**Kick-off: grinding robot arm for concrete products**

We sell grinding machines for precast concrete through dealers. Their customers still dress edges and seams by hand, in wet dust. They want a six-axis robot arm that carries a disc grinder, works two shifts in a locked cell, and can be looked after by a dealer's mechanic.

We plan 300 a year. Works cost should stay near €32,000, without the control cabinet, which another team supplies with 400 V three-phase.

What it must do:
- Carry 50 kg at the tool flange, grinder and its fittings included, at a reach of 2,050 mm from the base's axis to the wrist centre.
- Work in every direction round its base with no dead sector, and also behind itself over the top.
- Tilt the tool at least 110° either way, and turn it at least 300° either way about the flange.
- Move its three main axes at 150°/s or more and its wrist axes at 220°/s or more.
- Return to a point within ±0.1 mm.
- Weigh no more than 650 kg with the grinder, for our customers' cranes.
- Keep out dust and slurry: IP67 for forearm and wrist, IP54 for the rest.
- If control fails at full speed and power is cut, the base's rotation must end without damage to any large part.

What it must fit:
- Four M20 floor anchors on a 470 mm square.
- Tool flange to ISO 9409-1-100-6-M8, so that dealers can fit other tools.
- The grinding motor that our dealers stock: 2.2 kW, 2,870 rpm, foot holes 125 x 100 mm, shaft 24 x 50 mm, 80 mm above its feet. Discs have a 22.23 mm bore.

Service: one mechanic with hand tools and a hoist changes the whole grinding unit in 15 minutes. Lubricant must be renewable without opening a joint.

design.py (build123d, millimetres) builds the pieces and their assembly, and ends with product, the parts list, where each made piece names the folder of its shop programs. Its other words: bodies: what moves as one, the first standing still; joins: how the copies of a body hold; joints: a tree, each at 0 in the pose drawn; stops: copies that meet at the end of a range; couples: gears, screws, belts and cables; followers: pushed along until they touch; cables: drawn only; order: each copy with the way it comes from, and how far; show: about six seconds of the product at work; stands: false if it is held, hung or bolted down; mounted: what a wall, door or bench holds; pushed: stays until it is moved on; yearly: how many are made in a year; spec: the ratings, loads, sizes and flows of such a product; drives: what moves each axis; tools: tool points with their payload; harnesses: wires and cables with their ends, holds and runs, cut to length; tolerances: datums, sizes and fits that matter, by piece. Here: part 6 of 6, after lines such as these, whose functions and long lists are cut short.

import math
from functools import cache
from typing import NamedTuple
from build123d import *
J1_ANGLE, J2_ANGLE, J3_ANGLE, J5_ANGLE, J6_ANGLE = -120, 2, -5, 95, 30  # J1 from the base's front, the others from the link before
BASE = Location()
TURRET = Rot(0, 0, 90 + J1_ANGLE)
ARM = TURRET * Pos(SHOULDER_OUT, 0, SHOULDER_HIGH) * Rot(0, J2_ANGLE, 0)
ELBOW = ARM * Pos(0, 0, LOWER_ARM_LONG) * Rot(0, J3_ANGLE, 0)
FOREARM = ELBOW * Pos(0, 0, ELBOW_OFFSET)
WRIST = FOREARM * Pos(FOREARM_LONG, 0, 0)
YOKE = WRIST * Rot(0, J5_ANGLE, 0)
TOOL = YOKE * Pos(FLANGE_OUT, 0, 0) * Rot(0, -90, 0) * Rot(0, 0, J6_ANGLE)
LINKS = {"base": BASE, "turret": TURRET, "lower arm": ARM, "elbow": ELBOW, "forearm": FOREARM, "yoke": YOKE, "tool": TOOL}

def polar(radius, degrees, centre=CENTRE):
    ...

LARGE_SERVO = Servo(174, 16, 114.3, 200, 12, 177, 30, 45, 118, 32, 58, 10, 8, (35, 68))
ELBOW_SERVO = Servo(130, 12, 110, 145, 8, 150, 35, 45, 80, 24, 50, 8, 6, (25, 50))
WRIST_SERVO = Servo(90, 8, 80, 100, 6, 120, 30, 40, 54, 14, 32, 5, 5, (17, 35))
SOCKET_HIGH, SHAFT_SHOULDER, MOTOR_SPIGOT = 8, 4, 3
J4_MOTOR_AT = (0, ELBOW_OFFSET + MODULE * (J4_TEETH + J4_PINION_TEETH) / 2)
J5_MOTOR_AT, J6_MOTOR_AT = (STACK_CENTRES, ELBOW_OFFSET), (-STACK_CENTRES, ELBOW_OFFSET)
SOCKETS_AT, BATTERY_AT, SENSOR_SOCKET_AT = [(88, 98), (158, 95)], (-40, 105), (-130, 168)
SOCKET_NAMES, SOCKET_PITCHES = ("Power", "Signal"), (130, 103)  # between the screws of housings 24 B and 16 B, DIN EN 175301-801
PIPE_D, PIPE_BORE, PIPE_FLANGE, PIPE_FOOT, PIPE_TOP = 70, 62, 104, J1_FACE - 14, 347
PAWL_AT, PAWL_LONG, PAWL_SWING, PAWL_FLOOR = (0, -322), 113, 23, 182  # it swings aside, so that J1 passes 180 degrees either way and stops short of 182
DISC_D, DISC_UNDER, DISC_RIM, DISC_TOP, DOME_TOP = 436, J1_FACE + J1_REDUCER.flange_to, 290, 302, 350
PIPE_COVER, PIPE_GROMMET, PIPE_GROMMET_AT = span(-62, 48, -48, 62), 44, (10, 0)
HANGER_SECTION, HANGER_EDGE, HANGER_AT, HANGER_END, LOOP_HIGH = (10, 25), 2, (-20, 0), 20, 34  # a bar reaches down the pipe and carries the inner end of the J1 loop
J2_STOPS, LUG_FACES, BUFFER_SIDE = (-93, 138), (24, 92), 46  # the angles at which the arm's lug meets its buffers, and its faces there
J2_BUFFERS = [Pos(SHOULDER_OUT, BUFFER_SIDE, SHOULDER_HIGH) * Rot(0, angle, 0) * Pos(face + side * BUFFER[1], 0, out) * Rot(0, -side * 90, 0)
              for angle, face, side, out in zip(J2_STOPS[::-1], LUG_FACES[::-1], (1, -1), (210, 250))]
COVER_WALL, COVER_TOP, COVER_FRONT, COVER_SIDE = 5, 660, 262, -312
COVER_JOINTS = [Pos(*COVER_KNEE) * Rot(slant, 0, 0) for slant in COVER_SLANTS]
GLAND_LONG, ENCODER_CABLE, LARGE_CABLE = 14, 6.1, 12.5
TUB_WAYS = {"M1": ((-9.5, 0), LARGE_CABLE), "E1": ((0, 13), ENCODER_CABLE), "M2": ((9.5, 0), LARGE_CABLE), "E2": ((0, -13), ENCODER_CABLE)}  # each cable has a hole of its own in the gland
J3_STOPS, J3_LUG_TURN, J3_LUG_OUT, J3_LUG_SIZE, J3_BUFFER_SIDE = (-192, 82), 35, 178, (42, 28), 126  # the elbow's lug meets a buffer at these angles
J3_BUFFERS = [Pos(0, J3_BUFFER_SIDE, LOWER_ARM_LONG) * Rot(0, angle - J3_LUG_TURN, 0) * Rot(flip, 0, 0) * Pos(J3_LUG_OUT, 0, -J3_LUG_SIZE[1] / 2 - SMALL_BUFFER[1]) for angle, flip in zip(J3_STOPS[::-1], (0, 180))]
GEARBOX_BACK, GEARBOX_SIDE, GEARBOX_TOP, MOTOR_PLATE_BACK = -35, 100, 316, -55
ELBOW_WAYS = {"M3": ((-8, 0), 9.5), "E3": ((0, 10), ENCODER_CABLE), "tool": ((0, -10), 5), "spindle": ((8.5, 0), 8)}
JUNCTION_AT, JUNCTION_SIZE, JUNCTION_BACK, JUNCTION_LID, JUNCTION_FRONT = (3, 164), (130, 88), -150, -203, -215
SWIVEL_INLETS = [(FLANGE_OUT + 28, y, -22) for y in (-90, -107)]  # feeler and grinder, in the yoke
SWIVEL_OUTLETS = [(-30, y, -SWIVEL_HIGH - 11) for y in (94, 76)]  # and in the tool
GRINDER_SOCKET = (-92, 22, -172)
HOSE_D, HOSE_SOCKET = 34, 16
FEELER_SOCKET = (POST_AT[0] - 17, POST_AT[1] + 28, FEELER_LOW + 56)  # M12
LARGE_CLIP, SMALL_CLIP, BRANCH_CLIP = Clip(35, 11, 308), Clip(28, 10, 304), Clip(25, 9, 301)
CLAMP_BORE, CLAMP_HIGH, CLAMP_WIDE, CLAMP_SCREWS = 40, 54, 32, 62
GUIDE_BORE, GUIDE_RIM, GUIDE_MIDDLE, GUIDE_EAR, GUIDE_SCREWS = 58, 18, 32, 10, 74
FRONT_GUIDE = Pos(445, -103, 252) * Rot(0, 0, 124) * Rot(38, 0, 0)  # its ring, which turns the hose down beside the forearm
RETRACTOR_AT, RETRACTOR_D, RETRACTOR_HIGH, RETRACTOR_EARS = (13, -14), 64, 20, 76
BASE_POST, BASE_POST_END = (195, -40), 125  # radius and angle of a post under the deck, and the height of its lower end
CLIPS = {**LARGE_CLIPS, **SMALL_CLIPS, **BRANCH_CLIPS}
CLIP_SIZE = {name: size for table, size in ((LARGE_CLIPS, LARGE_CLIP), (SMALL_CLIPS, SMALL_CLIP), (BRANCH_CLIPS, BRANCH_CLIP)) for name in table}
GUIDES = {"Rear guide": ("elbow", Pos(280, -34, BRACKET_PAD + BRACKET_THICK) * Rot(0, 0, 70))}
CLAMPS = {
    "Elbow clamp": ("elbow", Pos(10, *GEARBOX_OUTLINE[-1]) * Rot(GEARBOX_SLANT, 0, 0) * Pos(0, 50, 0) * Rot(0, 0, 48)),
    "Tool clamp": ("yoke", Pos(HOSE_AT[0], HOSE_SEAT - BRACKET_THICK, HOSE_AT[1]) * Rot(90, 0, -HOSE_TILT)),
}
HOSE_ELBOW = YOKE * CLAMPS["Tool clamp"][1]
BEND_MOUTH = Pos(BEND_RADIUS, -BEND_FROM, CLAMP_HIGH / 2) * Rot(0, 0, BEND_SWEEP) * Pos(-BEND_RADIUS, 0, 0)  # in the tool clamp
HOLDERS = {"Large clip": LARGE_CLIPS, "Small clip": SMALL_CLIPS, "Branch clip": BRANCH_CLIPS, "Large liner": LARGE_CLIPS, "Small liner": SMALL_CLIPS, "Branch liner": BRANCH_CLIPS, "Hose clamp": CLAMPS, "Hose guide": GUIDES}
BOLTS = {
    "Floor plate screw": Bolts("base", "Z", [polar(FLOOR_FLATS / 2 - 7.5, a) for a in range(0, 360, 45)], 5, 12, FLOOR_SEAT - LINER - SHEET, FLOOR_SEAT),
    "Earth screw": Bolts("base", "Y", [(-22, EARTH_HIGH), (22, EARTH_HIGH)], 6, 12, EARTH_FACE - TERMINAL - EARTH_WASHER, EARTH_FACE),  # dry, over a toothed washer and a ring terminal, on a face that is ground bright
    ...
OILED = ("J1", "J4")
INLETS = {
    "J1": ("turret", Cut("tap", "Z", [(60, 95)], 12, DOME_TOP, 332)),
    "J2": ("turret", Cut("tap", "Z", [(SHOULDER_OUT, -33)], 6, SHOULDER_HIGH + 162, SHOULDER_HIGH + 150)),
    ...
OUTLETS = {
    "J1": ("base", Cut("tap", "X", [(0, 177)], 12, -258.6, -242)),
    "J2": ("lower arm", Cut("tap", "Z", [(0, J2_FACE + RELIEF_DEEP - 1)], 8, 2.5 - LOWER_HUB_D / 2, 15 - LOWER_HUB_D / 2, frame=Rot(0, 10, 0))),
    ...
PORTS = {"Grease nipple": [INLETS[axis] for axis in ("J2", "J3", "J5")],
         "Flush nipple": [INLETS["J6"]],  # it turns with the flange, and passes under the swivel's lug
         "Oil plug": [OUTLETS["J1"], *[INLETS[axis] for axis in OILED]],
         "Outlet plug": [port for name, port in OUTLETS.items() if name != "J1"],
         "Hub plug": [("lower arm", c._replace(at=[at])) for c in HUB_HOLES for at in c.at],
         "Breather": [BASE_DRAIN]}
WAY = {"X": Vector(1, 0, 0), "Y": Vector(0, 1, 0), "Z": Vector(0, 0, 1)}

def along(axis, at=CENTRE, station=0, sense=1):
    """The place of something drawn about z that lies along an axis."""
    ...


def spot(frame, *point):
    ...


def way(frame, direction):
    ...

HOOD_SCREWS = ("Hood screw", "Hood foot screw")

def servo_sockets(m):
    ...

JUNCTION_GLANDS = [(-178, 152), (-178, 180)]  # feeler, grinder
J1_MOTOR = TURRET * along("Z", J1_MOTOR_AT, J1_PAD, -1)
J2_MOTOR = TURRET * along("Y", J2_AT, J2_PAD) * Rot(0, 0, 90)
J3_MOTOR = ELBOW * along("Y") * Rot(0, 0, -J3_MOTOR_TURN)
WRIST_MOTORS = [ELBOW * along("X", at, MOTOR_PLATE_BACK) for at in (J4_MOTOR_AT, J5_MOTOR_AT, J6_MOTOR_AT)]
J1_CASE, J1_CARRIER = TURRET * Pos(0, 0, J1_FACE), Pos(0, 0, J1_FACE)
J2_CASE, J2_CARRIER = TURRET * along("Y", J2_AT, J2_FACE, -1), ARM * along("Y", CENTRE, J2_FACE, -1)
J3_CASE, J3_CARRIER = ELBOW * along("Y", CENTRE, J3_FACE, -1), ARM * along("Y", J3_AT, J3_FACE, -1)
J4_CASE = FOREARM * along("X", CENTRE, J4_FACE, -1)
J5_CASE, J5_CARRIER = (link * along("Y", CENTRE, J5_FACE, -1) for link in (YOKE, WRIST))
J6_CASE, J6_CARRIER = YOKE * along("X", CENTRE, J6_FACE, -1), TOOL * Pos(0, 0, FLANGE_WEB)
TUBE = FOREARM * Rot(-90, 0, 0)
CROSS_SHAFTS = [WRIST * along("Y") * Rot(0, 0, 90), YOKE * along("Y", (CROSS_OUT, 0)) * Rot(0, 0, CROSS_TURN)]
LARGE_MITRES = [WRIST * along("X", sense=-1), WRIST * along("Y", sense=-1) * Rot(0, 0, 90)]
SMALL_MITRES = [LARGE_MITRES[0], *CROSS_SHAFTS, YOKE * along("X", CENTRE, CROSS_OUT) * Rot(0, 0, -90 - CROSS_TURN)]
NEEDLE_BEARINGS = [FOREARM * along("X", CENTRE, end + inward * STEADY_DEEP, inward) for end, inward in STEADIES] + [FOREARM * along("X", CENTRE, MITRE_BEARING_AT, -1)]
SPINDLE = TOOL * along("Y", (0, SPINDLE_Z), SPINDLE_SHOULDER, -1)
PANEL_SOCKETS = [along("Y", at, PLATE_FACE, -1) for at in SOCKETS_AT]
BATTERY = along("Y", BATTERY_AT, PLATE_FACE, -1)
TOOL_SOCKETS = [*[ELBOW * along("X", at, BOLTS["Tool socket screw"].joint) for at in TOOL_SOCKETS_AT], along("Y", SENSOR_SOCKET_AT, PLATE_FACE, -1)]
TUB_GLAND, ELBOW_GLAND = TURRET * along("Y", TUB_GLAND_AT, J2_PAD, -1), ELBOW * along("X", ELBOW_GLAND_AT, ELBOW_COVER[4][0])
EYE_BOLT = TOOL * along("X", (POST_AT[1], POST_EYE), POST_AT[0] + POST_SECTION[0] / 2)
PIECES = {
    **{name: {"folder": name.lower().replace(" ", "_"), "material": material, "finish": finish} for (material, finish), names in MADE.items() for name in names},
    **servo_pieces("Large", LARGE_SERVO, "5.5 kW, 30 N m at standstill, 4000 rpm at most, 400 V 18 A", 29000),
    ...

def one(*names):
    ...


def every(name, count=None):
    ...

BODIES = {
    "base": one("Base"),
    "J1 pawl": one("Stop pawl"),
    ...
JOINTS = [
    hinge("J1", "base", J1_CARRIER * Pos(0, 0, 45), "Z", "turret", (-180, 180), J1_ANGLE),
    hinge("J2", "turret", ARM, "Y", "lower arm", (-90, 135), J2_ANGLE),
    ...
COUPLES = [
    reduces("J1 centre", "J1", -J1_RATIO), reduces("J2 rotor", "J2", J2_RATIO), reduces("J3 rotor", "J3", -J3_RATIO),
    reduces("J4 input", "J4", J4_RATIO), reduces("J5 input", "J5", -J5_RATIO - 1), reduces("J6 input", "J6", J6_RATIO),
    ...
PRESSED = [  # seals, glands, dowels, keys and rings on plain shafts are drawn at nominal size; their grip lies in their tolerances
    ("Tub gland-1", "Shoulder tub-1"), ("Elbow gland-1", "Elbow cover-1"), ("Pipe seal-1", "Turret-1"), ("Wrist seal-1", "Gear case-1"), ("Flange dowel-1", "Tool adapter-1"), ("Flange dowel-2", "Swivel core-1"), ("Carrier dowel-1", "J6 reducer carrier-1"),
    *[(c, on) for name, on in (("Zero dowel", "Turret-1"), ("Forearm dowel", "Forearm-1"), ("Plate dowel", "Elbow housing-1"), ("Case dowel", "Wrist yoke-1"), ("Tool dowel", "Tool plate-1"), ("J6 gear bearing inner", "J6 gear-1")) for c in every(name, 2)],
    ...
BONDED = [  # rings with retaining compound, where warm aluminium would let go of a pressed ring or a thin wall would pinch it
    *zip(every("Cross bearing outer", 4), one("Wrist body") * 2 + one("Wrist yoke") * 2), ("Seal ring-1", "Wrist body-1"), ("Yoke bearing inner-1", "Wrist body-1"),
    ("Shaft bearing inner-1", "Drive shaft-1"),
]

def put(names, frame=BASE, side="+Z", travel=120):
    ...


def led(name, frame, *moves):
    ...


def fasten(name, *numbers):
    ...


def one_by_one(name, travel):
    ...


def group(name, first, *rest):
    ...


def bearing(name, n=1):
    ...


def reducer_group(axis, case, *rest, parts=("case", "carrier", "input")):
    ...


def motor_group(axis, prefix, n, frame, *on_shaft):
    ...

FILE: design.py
def holder(name):
    link, place = {**CLIPS, **CLAMPS, **GUIDES}[name]
    return [f"{kind}-{list(table).index(name) + 1}" for kind, table in HOLDERS.items() if name in table], LINKS[link] * place


def small_mitre(n, travel=30):
    return [put(f"Small mitre gear-{n}", SMALL_MITRES[n - 1], "-Z", travel), put(f"Small mitre screw-{n}", SMALL_MITRES[n - 1], "+Y", 8)]


ORDER = [
    {"put": one("Base")},
    put(*holder("Base clip"), travel=220), fasten("Base clip screw"), put(every("Earth washer", 2), side="-Y"), fasten("Earth screw"), put("Pipe gasket-1"), put("Cable pipe-1", travel=200), fasten("Pipe screw"),
    put(every("Crush tube", 2)), fasten("Crush tube screw"), put("Stop pawl-1"), put("Pivot screw-1"),
    reducer_group("J1", J1_CASE), put("@J1 reducer", travel=200), fasten("J1 carrier screw"), put("Centre gear-1"), put(every("Centre gear screw", 8)),
    group("turret", "Turret-1", put("Pipe seal-1", side="-Z"), put(every("Zero dowel", 2), side="-Z"), put("Zero block-1", side="-Z"), fasten("Zero block screw")), put("@turret"), fasten("J1 case screw"),
    group("pipe cover", "Pipe cover-1", put("Pipe grommet-1", travel=30)), put("@pipe cover", travel=30), fasten("Pipe cover screw"), put("Loop hanger-1", side="-Z", travel=360), fasten("Hanger screw"),
    *[put(f"Buffer-{n}", TURRET * frame, travel=40) for n, frame in enumerate(J2_BUFFERS, 1)],
    reducer_group("J2", J2_CASE, parts=("case", "carrier")), put("@J2 reducer", TURRET, "+Y"), fasten("J2 case screw"),
    motor_group("J1", "Large", 1, J1_MOTOR, *one("J1 pinion", "J1 end washer", "J1 end screw")), put("Tub gasket-1", travel=30), put("@J1 motor", travel=420), fasten("J1 motor screw"),
    led("Shoulder tub-1", TURRET, (0, -1, 0), (0, 0, 380)), fasten("Tub screw"), put("Tub gland-1", TURRET, "+Y", 30),
    motor_group("J2", "Large", 2, J2_MOTOR, *one("J2 reducer input", "J2 end screw")), put("@J2 motor", TURRET, "-Y", 330), fasten("J2 motor screw"),
    put("Turret bracket-1"), fasten("Turret bracket screw"), put(*holder("Turret clip"), travel=30), fasten("Turret clip screw"),
    put("Lower arm-1", ARM, "+Y", 200), fasten("J2 carrier screw"), *[put(f"Small buffer-{n}", ARM * frame, travel=40) for n, frame in enumerate(J3_BUFFERS, 1)],
    reducer_group("J3", J3_CASE, parts=("case", "carrier")),
    group("elbow", "Elbow housing-1", put("@J3 reducer", ELBOW, "+Y"), fasten("J3 case screw")), put("@elbow", ARM, "-Y"), fasten("J3 carrier screw"),
    motor_group("J3", "Elbow", 1, J3_MOTOR, *one("J3 reducer input", "J3 end screw")), put("@J3 motor", ELBOW, "-Y", 200), fasten("J3 motor screw"),
    reducer_group("J4", J4_CASE, put("J4 gear-1", FOREARM, "-X"), put("J4 set screw-1", FOREARM, "-Y")),
    put("@J4 reducer", FOREARM, "+X", 160), fasten("J4 case screw"), put("Forearm hub-1", FOREARM, "+X"), fasten("J4 carrier screw"), put("Tube seal-1", FOREARM, "+X"),
    group("J6 shaft", "Drive shaft-1", put("Shaft shim-1", WRIST, "+X"), put("Shaft key-2", TUBE), *small_mitre(1)),
    group("sleeve", "Bearing sleeve-1", put("Tube seal-2", WRIST, "-X")),
    group("shafts", "Drive tube-1", *[put([f"Needle bearing cup-{n}", f"Needle bearing needles-{n}"], frame, "-Z", 100) for n, frame in enumerate(NEEDLE_BEARINGS, 1)],
          *[put(c, WRIST, "+X", 170) for c in (bearing("Shaft bearing"), "Snap ring-1", bearing("Sleeve bearing"), "@sleeve", "Circlip-1", bearing("Neck bearing"), "Circlip-2", "Large shim-1")], put("Tube key-2", TUBE),
          put("Large mitre gear-1", WRIST, "+X"), put("Large mitre screw-1", LARGE_MITRES[0], "+Y"), put("@J6 shaft", WRIST, "+X", 1080), put("Shaft key-1", TUBE)),
    reducer_group("J6", J6_CASE, put("Carrier dowel-1", TOOL, "-Z"), *small_mitre(4)),
    group("yoke", "Wrist yoke-1", put(bearing("Cross bearing", 3), YOKE, "+Y"), put(bearing("Cross bearing", 4), YOKE, "+Y"), put(every("Case dowel", 2), YOKE, "+Y")),
    group("gear case", "Gear case-1", put("Wrist seal-1", WRIST, "-Y")),
    reducer_group("J5", J5_CASE, put("Large shim-2", WRIST, "+Y"), put("Large mitre gear-2", WRIST, "+Y"), put("Large mitre screw-2", LARGE_MITRES[1], "+Y")),
    group("forearm", "Forearm-1", put("Forearm dowel-1", FOREARM, "-X"), put("Forearm dowel-2", FOREARM, "+X")),
    group("wrist", "Wrist body-1", put(bearing("Cross bearing", 1), WRIST, "+Y"), put(bearing("Cross bearing", 2), WRIST, "+Y"),
          put("Seal ring-1", WRIST, "+Y"), put("@gear case", WRIST, "+Y"), put(bearing("Yoke bearing"), WRIST, "+Y"), put("Cross shaft-1", WRIST, "+Y"),
          put("Mitre shim-1", WRIST, "-Y"), led("Shaft key-3", CROSS_SHAFTS[0], (4, 0, 0), (0, 0, -120)), *small_mitre(2, 120),
          put("@shafts", WRIST, "-X", 180), put("@forearm", FOREARM, "-X", 920), fasten("Wrist screw"),
          put("@yoke", WRIST, "-Y", 160), fasten("Gear case screw"), put("Cross shaft-2", WRIST, "+Y"),
          *[led(c, YOKE, first, (90, 0, 0)) for c, first in (("Mitre shim-2", (0, -20, 0)), ("Shaft key-4", way(YOKE.inverse() * CROSS_SHAFTS[1], (4, 0, 0))), ("Small mitre gear-3", (0, -20, 0)))], small_mitre(3)[1],
          put("@J5 reducer", WRIST, "-Y"), fasten("J5 carrier screw"), put("Wrist cap-1", WRIST, "-Y"), fasten("J5 case screw"),
          put("Gear cover-1", WRIST, "+Y"), fasten("Gear cover screw"), put("@J6 reducer", YOKE, "+X"), fasten("J6 case screw"), put("Tool flange-1", TOOL, "-Z"), fasten("J6 carrier screw")),
    put("@wrist", WRIST, "+X", 320), *one_by_one("Forearm screw", 40),  # the tube stands out of the forearm, and enters the hub's seal in full view
    group("J5 gear", "J5 gear-1", put(bearing("J5 gear bearing"), ELBOW, "+X")), group("J6 gear", "J6 gear-1", put(bearing("J6 gear bearing", 2), ELBOW, "+X"), put(bearing("J6 gear bearing"), ELBOW, "-X")),
    led("Tube key-1", TUBE, (0, 0, 4), (-120, 0, 0)), put("@J5 gear", ELBOW, "-X"), put("@J6 gear", ELBOW, "-X"), put("Wave washer-1", ELBOW, "-X"),
    put(every("Plate dowel", 2), ELBOW, "-X"), put("Motor plate-1", ELBOW, "-X"), fasten("Motor plate screw"),
    *[step for n, axis in enumerate(("J4", "J5", "J6"), 1) for step in (
        motor_group(axis, "Wrist", n, WRIST_MOTORS[n - 1], f"{axis} pinion-1", f"Pinion washer-{n}", f"Pinion screw-{n}"), put(f"@{axis} motor", ELBOW, "-X", 300), fasten("Wrist motor screw", *range(4 * n - 3, 4 * n + 1)))],
    *[put(f"{kind}-{n}", LINKS[link] * c.frame, "-+"[c.up > 0] + c.axis, 20) for kind, ports in PORTS.items() for n, (link, c) in enumerate(ports, 1)],
    put(one("Lower cap", "Upper cap"), ARM, "+Y"), fasten("Lower cap screw"), fasten("Upper cap screw"),
    put("Elbow cover-1", ELBOW, "-Y", 260), fasten("Elbow cover screw"), put("Elbow gland-1", ELBOW, "-X", 30), put(every("Tool socket", 2), ELBOW, "+X"), fasten("Tool socket screw"),
    put("Junction bracket-1", ELBOW, "-Y"), fasten("Junction bracket screw"), put("Junction box-1", ELBOW, "-Y"), fasten("Junction box screw"),
    put("Elbow bracket-1", ELBOW), fasten("Elbow bracket screw"), put("Front guide-1", ELBOW, "-Y"), fasten("Front guide screw"), put("Hose retractor-1", ELBOW), fasten("Retractor screw"),
    group("adapter", "Tool adapter-1", put(one("Centring ring", "Flange dowel"), TOOL)), group("swivel", one("Swivel core", "Swivel ring"), put("Flange dowel-2", TOOL)),
    put("@swivel", TOOL, "-Z"), put("@adapter", TOOL, "-Z"), fasten("Adapter screw"), put("Hose bracket-1", YOKE, "-Y"), fasten("Hose bracket screw"), fasten("Swivel screw"),
    group("tool", "Tool plate-1", put(every("Tool dowel", 2), TOOL), put(one("Grinder housing", "Grinder cowl", "Grinder rotor"), TOOL, "-Z"), fasten("Grinder screw"),
          put("Sensor post-1", TOOL, "-Z"), fasten("Post screw"), put("Feeler switch-1", TOOL, "-X"), fasten("Feeler screw"),
          *[put(c, SPINDLE) for c in one("Arbor", "Arbor screw", "Arbor stud", "Grinding disc", "Disc nut")]),
    put("@tool", TOOL, "-Z"), fasten("Tool plate screw"), put("Eye bolt-1", EYE_BOLT, travel=15), put("Tag-1", TOOL, "-Z"), *[{"put": [c], "in_place": "threaded"} for c in every("Tag ring", 2)],
    *[step for name in (*CLIPS, *CLAMPS, *GUIDES) if name not in ("Base clip", "Turret clip") for step in (put(*holder(name), travel=30), fasten(f"{name} screw"))],
    put("Hose elbow-1", HOSE_ELBOW, "-Y", 36),
    group("panel", "Connector plate-1", *[put(one(f"{name} socket", f"{name} hood"), side="-Y") for name in SOCKET_NAMES], fasten("Socket screw"), put("Battery box-1", side="-Y"), fasten("Battery box screw"),
          put("Tool socket-3", side="-Y"), fasten("Sensor socket screw"), put("Earth washer-3", side="-Y"), fasten("Plate earth screw")),
    put("Connector gasket-1", side="-Y"), put("Guard-1", side="-Y"), fasten("Guard screw"), put("@panel", side="-Y"), fasten("Connector plate screw"),
    put(every("Cell", 4), side="-Y"), put("Battery lid-1", side="-Y"), put(every("Battery lid screw", 2), side="-Y"),
    put("Cable duct-1", ARM, "+Y"), fasten("Duct screw"), put("Shoulder hood-1", TURRET * COVER_JOINTS[0], travel=220), *map(fasten, HOOD_SCREWS), put("Hatch-1", ELBOW, "+X"), fasten("Hatch screw"),
    *[put(c, side="-Z", travel=30) for c in one("Floor liner", "Floor plate")], fasten("Floor plate screw"),  # the base stands on an open stand, and the J1 loop is laid from below
    put("Lid gasket-1", ELBOW, "-Y"), put("Elbow lid-1", ELBOW, "-Y"), fasten("Lid screw"), put("Junction lid-1", ELBOW, "-Y"), fasten("Junction lid screw"),
]

# ---------------------------------------------------------------- wiring
# Rails, all fed and fused in the controller's cabinet, whose stop buttons open the contactors ahead of the amplifiers and drop the brakes:
#   400 V three-phase from the six-axis servo amplifier, power socket: J1 and J2 18 A, J3 7.5 A, J4 to J6 2.5 A, and twice that for a second
#   24 V brake output, power socket: 1.1 A for each large brake, 0.5 A for the others
#   5 V 0.3 A and one serial pair for each encoder, signal socket; with its plug off, 6 V from the four cells keeps their counts, by the third pair of each screened cable
#   24 V 0.5 A and one input for the feeler switch, round socket on the connector plate, by way of the first tool socket and the junction box
#   400 V 4.6 A for the grinder, from its own contactor and motor breaker, by the conduit at the foot, the second tool socket and the junction box
#   Earth from the leading contact of each panel socket to a screw of its own in the base, by a lead of its own to the connector plate, and by a core of each motor cable to that motor's link
# Power socket: "heavy" is its three 40 A modules, with phases and earth of J1 on 1 to 4, of J2 on 5 to 8, and their brakes on 9 to 12; "light" its three 16 A modules, with J3 to J6 likewise.
# Round power plugs have the standard 6-pole insert 1, 2, PE, 4, 5, 6, whose PE contact leads and is tied to the shell.
PHASE_PINS, BRAKE_PINS = ("1", "2", "6", "PE"), ("4", "5")
MOTORS = [("Large", 1, LARGE_SERVO, J1_MOTOR, 18), ("Large", 2, LARGE_SERVO, J2_MOTOR, 18), ("Elbow", 1, ELBOW_SERVO, J3_MOTOR, 7.5),
          *[("Wrist", n, WRIST_SERVO, frame, 2.5) for n, frame in enumerate(WRIST_MOTORS, 1)]]
POWER_CABLES = {LARGE_SERVO: {"kind": "6x4 robot cable", "d": LARGE_CABLE}, ELBOW_SERVO: {"kind": "6x1.5 robot cable"}, WRIST_SERVO: {"kind": "6x0.75 robot cable"}}
AXES = range(1, len(MOTORS) + 1)
ANGLED_PLUGS = {"M1": (-0.7, 0.7, 0), "M2": (-1, 0, 0), "E2": (-0.8, 0, 0.6)}  # the way their cables leave, in the turret


def lead(frame, *points):
    return [list(spot(frame, *p)) for p in points]


def wire_end(on, by, frame, at, out, **more):
    return {"on": on, "by": by, "at": spot(frame, *at), "out": way(frame, out), **more}


def breakout(frame, at, direction, **more):
    return {"at": spot(frame, *at), "along": way(frame, direction), **more}


def held(name):
    parts, frame = holder(name)
    return breakout(frame, (0, 0, CLIP_SIZE[name].high if name in CLIPS else GUIDE_MIDDLE if name in GUIDES else CLAMP_HIGH / 2), (0, 1, 0), by=parts[-1])


def tied(*via):
    return {"via": list(via), "cover": "ties"}


def motor_plugs():
    plugs = {}
    for axis, (prefix, n, m, frame, _) in enumerate(MOTORS, 1):
        for name, pins, at in zip((f"M{axis}", f"E{axis}"), (6, 9), servo_sockets(m)):
            angled = {"exit": way(TURRET, ANGLED_PLUGS[name])} if name in ANGLED_PLUGS else {}
            covered = {"fitted_in_place": True} if m is not WRIST_SERVO else {}
            plugs[name] = wire_end(f"{prefix} motor stator-{n}", f"{'M17' if m is WRIST_SERVO else 'M23'} {pins}", frame, (*at, -m.stator - SOCKET_HIGH), (0, 0, -1), keyed="axis number on a sleeve, and the length of its lead", **angled, **covered)
    return plugs


def motor_cable(axis, m, amps):
    block, place, places_in_block, brake_mm2, brake_amps = ("heavy", axis - 1, 2, 1.5, 1.1) if m is LARGE_SERVO else ("light", axis - 3, 4, 0.75, 0.5)
    nets = [f"J{axis} U", f"J{axis} V", f"J{axis} W", "PE", f"J{axis} BK+", f"J{axis} BK-"]
    poles = [4 * place + k for k in (1, 2, 3, 4)] + [4 * places_in_block + 2 * place + k for k in (1, 2)]
    colours = ["brown", "black", "grey", "green-yellow", f"red {brake_mm2} mm2", f"blue {brake_mm2} mm2"]
    return {**POWER_CABLES[m], "from": block, "to": f"M{axis}",
            "cores": [list(core) for core in zip(nets, map(str, poles), PHASE_PINS + BRAKE_PINS, colours, [amps] * 3 + [0] + [brake_amps] * 2)]}


def encoder_cores(axis):
    """Net, where it goes on from the stripped end in the base, colour, section and current."""
    to_socket = [(f"J{axis} 5V", "red", 0.5, 0.3), ("0V", "black", 0.5, 0.3), (f"J{axis} RD+", "white", 0.14, 0.02), (f"J{axis} RD-", "green", 0.14, 0.02)]
    to_cells = [("+6V", "backup.1", "brown", 0.14, 0.01), ("cell 0V", "return.1", "blue", 0.14, 0.01)]
    return [(net, f"signal.{4 * (axis - 1) + k}", *core) for k, (net, *core) in enumerate(to_socket, 1)] + to_cells


def encoder_cable(axis):
    return {"kind": "6x0.14 screened robot cable", "d": ENCODER_CABLE, "from": "strip", "to": f"E{axis}",
            "cores": [[net, str(6 * (axis - 1) + pin), str(pin), f"{colour} {mm2} mm2", amps] for pin, (net, _, colour, mm2, amps) in enumerate(encoder_cores(axis), 1)]}


def gland_ways(name, frame, ways):
    return {f"{end} way": breakout(frame, (*at, 0), (0, 0, 1), by=f"{name}-1") for end, (at, _) in ways.items()}


def feeler_cable(start, end):
    return {"kind": "2x0.5 robot cable", "from": start, "to": end, "cores": [["+24V", "1", "1", "brown", 0.1], ["RI1", "2", "2", "black", 0.1]]}


def grinder_cable(start, end):
    cores = [("L1", "brown", 4.6), ("L2", "black", 4.6), ("L3", "grey", 4.6), ("PE", "green-yellow", 0)]
    return {"kind": "4x1.5 robot cable", "from": start, "to": end, "cores": [[net, pin, pin, colour, amps] for pin, (net, colour, amps) in zip(PHASE_PINS, cores)]}


def junction_end(side, n):
    return wire_end("Junction box-1", "ferrule", ELBOW, (JUNCTION_AT[0] + side * 10, *JUNCTION_GLANDS[n]), (side, 0, 0), row=way(ELBOW, WAY["Z"]), pitch=6)


def junction_gland(side, n):
    return breakout(ELBOW, (JUNCTION_AT[0] + side * 74, *JUNCTION_GLANDS[n]), (1, 0, 0), by="Junction box-1")


def socket_back(on, n):
    return wire_end(on, "M17 6", TOOL_SOCKETS[n], (0, 0, -12), (0, 0, -1), drawn=f"Tool socket-{n + 1}", fitted_in_place=True, keyed="coded inserts")


def earth_ring(name, n, out=(0, 0, -1)):
    b = BOLTS[name]
    return wire_end(f"{name}-{n + 1}", "ring M6", BASE, (b.at[n][0], b.joint, b.at[n][1]), out, row=(0, -1, 0))


def swivel_lead(n):
    return wire_end("Swivel core-1", "lead", TOOL, SWIVEL_OUTLETS[n], (-1, 0, 0))


def cabinet_end(x, z):
    return {"by": "open", "at": (x, -800, z), "out": (0, 1, 0)}


LOOP = [(30, 198, 98), (60, 198, 80), (90, 196, 58), (120, 192, 42), *[(a, 220 - a / 5, LOOP_HIGH) for a in range(150, 480, 30)], (490, 100, LOOP_HIGH)]  # angle from the base's clip, radius and height
HOSE_RESERVE = [(-110, -70, 360), (-420, -65, 415), (-490, -5, 420), (-400, 55, 425), (-60, 5, 390)]
HOSE_LOOP = [(435, -115, 50), (495, -75, -115), (645, -30, -150), (765, -100, -85)]
HARNESSES = [
    {"name": "Arm", "after": "Guard screw-1",

     "ends": {**motor_plugs(),
              **{name: wire_end("Connector plate-1", f"heavy-duty {poles + 1}", PANEL_SOCKETS[n], (0, y, -16), (0, 0, -1), drawn=f"{SOCKET_NAMES[n]} socket-1", amps=amps, mm2=mm2, keyed="coding pins", fitted_in_place=True)
                 for name, n, y, poles, amps, mm2 in (("heavy", 0, 22, 12, 40, 6), ("light", 0, -22, 24, 16, 4), ("signal", 1, 0, 40, 10, 2.5))},  # and the frame's earth contact; the crimped contacts are snapped in after threading
              "strip": {"by": "strip", "at": (SOCKETS_AT[1][0] - 6, -304, SOCKETS_AT[1][1]), "along": (-0.2, 1, 0)},  # the encoder cables' jackets end here; the drain wires from their screens to the socket's frame are left off
              "cells": wire_end("Battery box-1", "solder", BATTERY, (0, 0, -20), (0, 0, -1), row=(1, 0, 0), pitch=17),
              "signal earth": earth_ring("Earth screw", 0), "power earth": earth_ring("Earth screw", 1),
              "backup": {"by": "splice", "at": (-10, -305, 75), "along": (1, 0.3, -0.3)}, "return": {"by": "splice", "at": (50, -305, 58), "along": (1, 0, 0)},
              "sensor": socket_back("Connector plate-1", 2), "tool": socket_back("Elbow cover-1", 0), "spindle": socket_back("Elbow cover-1", 1),
              "mains": {"by": "open", "at": (294, -393, 4), "out": (0, 0, 1)}},
     "holds": {**{name: held(name) for name in CLIPS},
               "pipe": breakout(TURRET, (*PIPE_GROMMET_AT, DOME_TOP + COVER_WALL / 2), (0, 0, 1), by="Pipe grommet-1"),
               "hanger tie": breakout(TURRET, (HANGER_AT[0] + (HANGER_SECTION[0] + LARGE_CLIP.d) / 2, 0, PIPE_FOOT), (0, 0, 1), tie="Loop hanger-1"),
               **gland_ways("Tub gland", TUB_GLAND, TUB_WAYS), **gland_ways("Elbow gland", ELBOW_GLAND, ELBOW_WAYS),
               "fork": breakout(BASE, (SOCKETS_AT[1][0] - 2, -329, SOCKETS_AT[1][1]), (-0.1, 1, 0)),
               "at tub": breakout(TURRET, (-82, 4, 530), (-0.05, 0.3, 1)),
               "rear": breakout(ELBOW, (-152, 55, 348), (-1, 0.05, 0.15)),
               "at cover": breakout(ELBOW, (-235, -149, -8), (1, 0, -0.35))},
     "runs": [tied("heavy", 300, *lead(BASE, (55, -250, 112)), "Base clip"), tied("light", 300, *lead(BASE, (70, -250, 62)), "Base clip"), ["signal", 36, "fork", 26, "strip"], tied("strip", 205, *lead(BASE, (115, -215, 95)), "Base clip"),
              ["cells", 95, "backup", 66, "return", 140, "fork"], ["sensor", 440, *lead(BASE, (-115, -335, 135), (-20, -270, 125), (90, -185, 120)), "Base clip"],
              ["heavy", 150, *lead(BASE, (60, -325, 110), (28, -345, 115)), "power earth"], ["signal", 290, *lead(BASE, (125, -320, 60), (20, -325, 70), (-20, -345, 112)), "signal earth"],
              # A loose flat coil between the base and the hanger: J1 winds it like a clock spring from 1.4 to 2.4 turns, and twists nothing
              {"via": ["Base clip", 1520, *[[*polar(r, BASE_POST[1] + a), z] for a, r, z in LOOP], "Hanger clip"], "cover": "braid"},
              tied("Hanger clip", 218, *lead(TURRET, (-36, -52, 48), (-8, -62, 98), (2, -20, 138)), "hanger tie", 172, "pipe", 160, "Turret clip"),
              tied("Turret clip", 330, *lead(TURRET, (-125, 118, 418), (-180, 100, 405), (-195, 40, 390), (-160, -15, 385)), "Wall clip", 112, "at tub"),
              *[["at tub", long, *lead(TURRET, (-88, 14, 565)), f"{end} way"] for end, long in zip(TUB_WAYS, (124, 134, 119, 108))],
              ["M1 way", 170, "M1"], ["E1 way", 225, *lead(TURRET, (-70, -140, 632), (-20, -195, 642)), "E1"],
              ["M2 way", 320, *lead(TURRET, (-40, -215, 630), (10, -260, 605)), "M2"], ["E2 way", 350, *lead(TURRET, (-30, -190, 630), (35, -255, 595)), "E2"],
              tied("Turret clip", 240, *lead(TURRET, (-102, 150, 400), (-65, 215, 380)), "Shoulder clip"),
              {"via": ["Shoulder clip", 455, "Lower clip", 302, "Upper clip", 570, "Elbow clip"], "cover": "braid"},
              tied("Elbow clip", 405, *lead(ELBOW, (145, 229, 275), (215, 205, 308), (255, 145, 306), (222, 92, 299)), "Top clip", 216, *lead(ELBOW, (70, 76, 326)), "Plate clip", 110, "rear"),
              *[["rear", long, *lead(ELBOW, (-290 - 10 * k, (at[0] + side * 17 + 55) / 2, (at[1] + 385) / 2)), f"{plug}{4 + k}"]
                for k, (at, lengths) in enumerate(((J4_MOTOR_AT, (250, 275)), (J5_MOTOR_AT, (310, 310)), (J6_MOTOR_AT, (370, 345)))) for plug, side, long in zip("ME", (-1, 1), lengths)],
              tied("rear", 605, *lead(ELBOW, (-290, 30, 330), (-330, -60, 190), (-290, -135, 40)), "at cover"),
              *[["at cover", 98, f"{end} way"] for end in ELBOW_WAYS],
              ["M3 way", 255, *lead(ELBOW, (-85, -215, -30), (-45, -262, -50)), "M3"], ["E3 way", 275, *lead(ELBOW, (-85, -215, -20), (0, -262, -10)), "E3"],
              ["tool way", 340, *lead(ELBOW, (-70, -170, -60), (10, -160, -88), (85, -110, -55)), "tool"], ["spindle way", 335, *lead(ELBOW, (-75, -140, -60), (0, -100, -92), (75, -55, -65)), "spindle"],
              {"via": ["mains", 133, "Foot clip", 1170, *lead(BASE, (120, -425, 280), (-30, -560, 225), (-165, -675, 115), (-205, -195, 230)), "Tub clip"], "cover": "conduit 25"},
              ["Tub clip", 300, *lead(TURRET, (-158, -75, 495), (-135, -15, 495), (-75, 25, 450)), "Turret clip"]],
     "wires": [["PE", "heavy.PE", "power earth.1", "4 mm2 green-yellow flex"], ["PE", "signal.PE", "signal earth.1", "2.5 mm2 green-yellow flex"],
               ["+6V", "backup.1", "cells.1", "AWG24 red flex", 0.01], ["cell 0V", "return.1", "cells.2", "AWG24 black flex", 0.01],
               *[[net, f"strip.{6 * (axis - 1) + pin}", end, f"{mm2} mm2 {colour}", amps] for axis in AXES for pin, (net, end, colour, mm2, amps) in enumerate(encoder_cores(axis), 1)]],
     "cables": [*[motor_cable(axis, m, amps) for axis, (_, _, m, _, amps) in zip(AXES, MOTORS)], *map(encoder_cable, AXES), feeler_cable("sensor", "tool"), grinder_cable("mains", "spindle")]},
    {"name": "Hose", "after": "Guard screw-1",
     "ends": {"feeler strip": junction_end(-1, 0), "grinder strip": junction_end(-1, 1),
              **{name: wire_end("Swivel ring-1", "screw", YOKE, at, (0, 0, -1)) for name, at in zip(("feeler", "grinder"), SWIVEL_INLETS)}},  # the terminals lie behind the glands
     "holds": {"Elbow clamp": held("Elbow clamp"), "Hose elbow": breakout(HOSE_ELBOW * BEND_MOUTH, (0, -HOSE_SOCKET / 2, 0), (0, 1, 0), by="Hose elbow-1"),
               "feeler gland": junction_gland(-1, 0), "grinder gland": junction_gland(-1, 1)},
     "runs": [["feeler strip", 61, "feeler gland", 405, *lead(ELBOW, (-135, -176, 190), (-85, -165, 250), (10, -160, 235), (52, -135, 245)), "Elbow clamp"],
              ["grinder strip", 61, "grinder gland", 385, *lead(ELBOW, (-118, -185, 210), (-75, -190, 245), (20, -185, 235), (62, -145, 240)), "Elbow clamp"],
              {"via": ["Elbow clamp", 2490, *lead(ELBOW, *HOSE_RESERVE), list(held("Rear guide")["at"]), *lead(ELBOW, (350, -65, 310), FRONT_GUIDE.position, *HOSE_LOOP), "Hose elbow"], "cover": "conduit 25"},
              *[["Hose elbow", 212, list(held("Tool clamp")["at"]), end] for end in ("grinder", "feeler")]],
     "cables": [feeler_cable("feeler strip", "feeler"), grinder_cable("grinder strip", "grinder")]},
    {"name": "Feeler tail", "ends": {"swivel": swivel_lead(0), "plug": wire_end("Feeler switch-1", "M12 4", TOOL, FEELER_SOCKET, (0, 1, 0))},
     "runs": [["swivel", 245, *lead(TOOL, (-95, 92, -85), (-138, 55, -150)), "plug"]], "cables": [feeler_cable("swivel", "plug")]},
    {"name": "Grinder tail", "ends": {"swivel": swivel_lead(1), "plug": wire_end("Grinder housing-1", "M23 6", SPINDLE, GRINDER_SOCKET, (0, 0, 1))},
     "runs": [["swivel", 440, *lead(TOOL, (-80, 74, -78), (-100, 20, -95), (-102, -100, -95), (-104, -175, -100), (-100, -200, -135)), "plug"]], "cables": [grinder_cable("swivel", "plug")]},  # it lies shut in between plate, post and terminal box
    *[{"name": f"{name} lead", "after": "Guard screw-1",
       "ends": {"plug": wire_end(f"Tool socket-{n + 1}", "solder", TOOL_SOCKETS[n], (0, 0, 52), (0, 0, 1)), "box": junction_end(1, n)}, "holds": {"gland": junction_gland(1, n)},  # soldered inside the plug
       "runs": [["box", 59, "gland", long, *lead(ELBOW, *loop), "plug"]], "cables": [{**cable("plug", "box"), "kind": kind, "d": 10}]}
      for n, (name, cable, kind, long, loop) in enumerate((("Tool", feeler_cable, "6x0.75 screened cable", 430, ((200, -170, 145), (280, -150, 95), (293, -120, 27), (245, -92, -15))),
                                                           ("Grinder", grinder_cable, "4x1.5 cable", 510, ((205, -168, 168), (300, -140, 105), (315, -95, 15), (255, -50, -35)))))],
    {"name": "Sensor lead", "ends": {"plug": wire_end("Tool socket-3", "solder", TOOL_SOCKETS[2], (0, 0, 52), (0, 0, 1)), "cabinet": cabinet_end(SENSOR_SOCKET_AT[0], 4)},
     "runs": [["plug", 420, "cabinet"]], "cables": [feeler_cable("plug", "cabinet")]},
    {"name": "Earth lead", "after": "Plate earth screw-1", "ends": {"ring": earth_ring("Plate earth screw", 0, (-1, 0, 0)), "cabinet": cabinet_end(BOLTS["Plate earth screw"].at[0][0], 4)},
     "runs": [["ring", 460, "cabinet"]], "wires": [["PE", "ring.1", "cabinet.1", "6 mm2 green-yellow flex"]]},
    *[{"name": f"{name} lead", "ends": {"hood": wire_end(f"{name} socket-1", f"heavy-duty {poles}", PANEL_SOCKETS[n], (0, 0, 130), (0, 0, 1), drawn=f"{name} hood-1", amps=rated, keyed="coding pins"),
                                       "cabinet": cabinet_end(SOCKETS_AT[n][0], 12)},
       "runs": [["hood", 312, "cabinet"]], "cables": [{"kind": "robot connection cable", "d": d, "from": "hood", "to": "cabinet", "amps": amps}]}
      for n, (name, poles, d, amps, rated) in enumerate((("Power", 36, 20, 18, 40), ("Signal", 40, 16, 1, 10)))],  # the largest current, and the contact that carries it
]


# ---------------------------------------------------------------- product
def drive(joint, prefix, n, rated, peak, speed, **more):
    return {"joint": joint, "by": [f"{prefix} motor stator-{n}", f"{prefix} motor rotor-{n}"], "rated": rated, "peak": peak, "speed": speed, "brake": True, **more}


def inside_port(link, port):
    return tuple((LINKS[link] * port.frame * along(port.axis, port.at[0], port.mouth - port.up * (port.d + 4))).position)


product = {
    "name": "Six-axis grinding robot",
    "yearly": 300,
    "pieces": PIECES,
    "bodies": BODIES,
    "joins": [[a, b, "press"] for a, b in PRESSED] + [[a, b, "glue"] for a, b in BONDED] + [["Tag ring-1", "Grinder housing-1", "linked"], ["Tag-1", "Tag ring-1", "linked"], ["Tag ring-2", "Eye bolt-1", "linked"]]
    + [[c, "Drive tube-1", "snap"] for c in every("Circlip", 2) + one("Snap ring")] + [["Hose elbow-1", "Hose clamp-2", "clamp"]],
    "tolerances": {"together": [["Tool adapter", "Tool plate"], ["Turret", "Zero block"], ["Elbow housing", "Motor plate"], ["Wrist yoke", "Gear case"]]},  # their dowel holes are reamed through both
    "joints": JOINTS,
    "couples": COUPLES,
    "followers": [{"joint": "J1 pawl", "between": one("Stop pawl", "Turret"), "pushed": True}],
    "stops": [*[{"joint": "J1 pawl", "at": side * PAWL_SWING, "between": ["Stop pawl-1", f"Crush tube-{n}"]} for n, side in enumerate((-1, 1), 1)],
              *[{"joint": "J2", "at": at - J2_ANGLE, "between": ["Lower arm-1", f"Buffer-{n}"]} for at, n in zip(J2_STOPS, (2, 1))],
              *[{"joint": "J3", "at": at - J3_ANGLE, "between": ["Elbow housing-1", f"Small buffer-{n}"]} for at, n in zip(J3_STOPS, (2, 1))]],
    "drives": [  # rated: the motor's torque at standstill through the gearing, less 15 to 30 % of losses, and no more than the reducer bears; peak: likewise, at twice the current
        drive("J1", "Large", 1, 2300, 5500, 175), drive("J2", "Large", 2, 3100, 6200, 175), drive("J3", "Elbow", 1, 1380, 2760, 175),
        drive("J4", "Wrist", 1, 280, 560, 250), drive("J5", "Wrist", 2, 265, 530, 250, **{"with": "J4"}), drive("J6", "Wrist", 3, 160, 320, 355, **{"with": "J5"}),  # the J6 motor turns with J4 too
        {"joint": "spindle", "by": one("Grinder housing", "Grinder rotor"), "rated": 7.3, "peak": 18, "speed": 2870 * 6, "brake": False},
    ],
    "tools": [{"on": "Tool flange-1", "at": spot(TOOL, 0, 0, 0), "payload_kg": 50}],  # the grinder's 26 kg are part of these 50, not on top of them
    "harnesses": HARNESSES,
    "cables": [{"d": 1.5, "finish": "steel", "through": [["elbow", spot(ELBOW, x, y, GEARBOX_TOP + 14), way(ELBOW, WAY["X"])] for x, y in (polar(RETRACTOR_D / 2, 0, RETRACTOR_AT), (130, -30))]}],  # the retractor's wire; its strap round the hose is left off
    "order": ORDER,
    "show": [
        {"move": {"J1": -15, "J2": 28, "J3": 4, "J5": -32, "J6": -15, "spindle": 720}, "seconds": 1.1},
        {"move": {"J1": 20, "J2": 38, "J3": -14, "J5": -24, "J6": 20, "spindle": 2160}, "seconds": 1.3, "steady": True},
        {"move": {"J1": -55, "J2": 42, "J3": -4, "J5": -38, "J6": -55, "spindle": 3600}, "seconds": 1.7, "steady": True},
        {"move": {"J1": 128, "J2": 10, "J3": -20, "J4": -90, "J5": -95, "J6": -90, "spindle": 5040}, "seconds": 2},
        {"move": {"J1": 0, "J2": 0, "J3": 0, "J4": 0, "J5": 0, "J6": 0, "spindle": 5760}, "seconds": 1.5},
    ],
    "stands": False,
    "mounted": ["Base-1"],
    "spec": {"grams": 560000 + 27000, "volts": 400, "mates": [["Tool flange-1", "PCD 100"]],  # the arm, and an estimate for the grinder with its dress
             "flows": [{"of": "oil" if axis in OILED else "grease", "bar": 0.5, "in": inside_port(*INLETS[axis]), "out": inside_port(*OUTLETS[axis])} for axis in INLETS]},
}
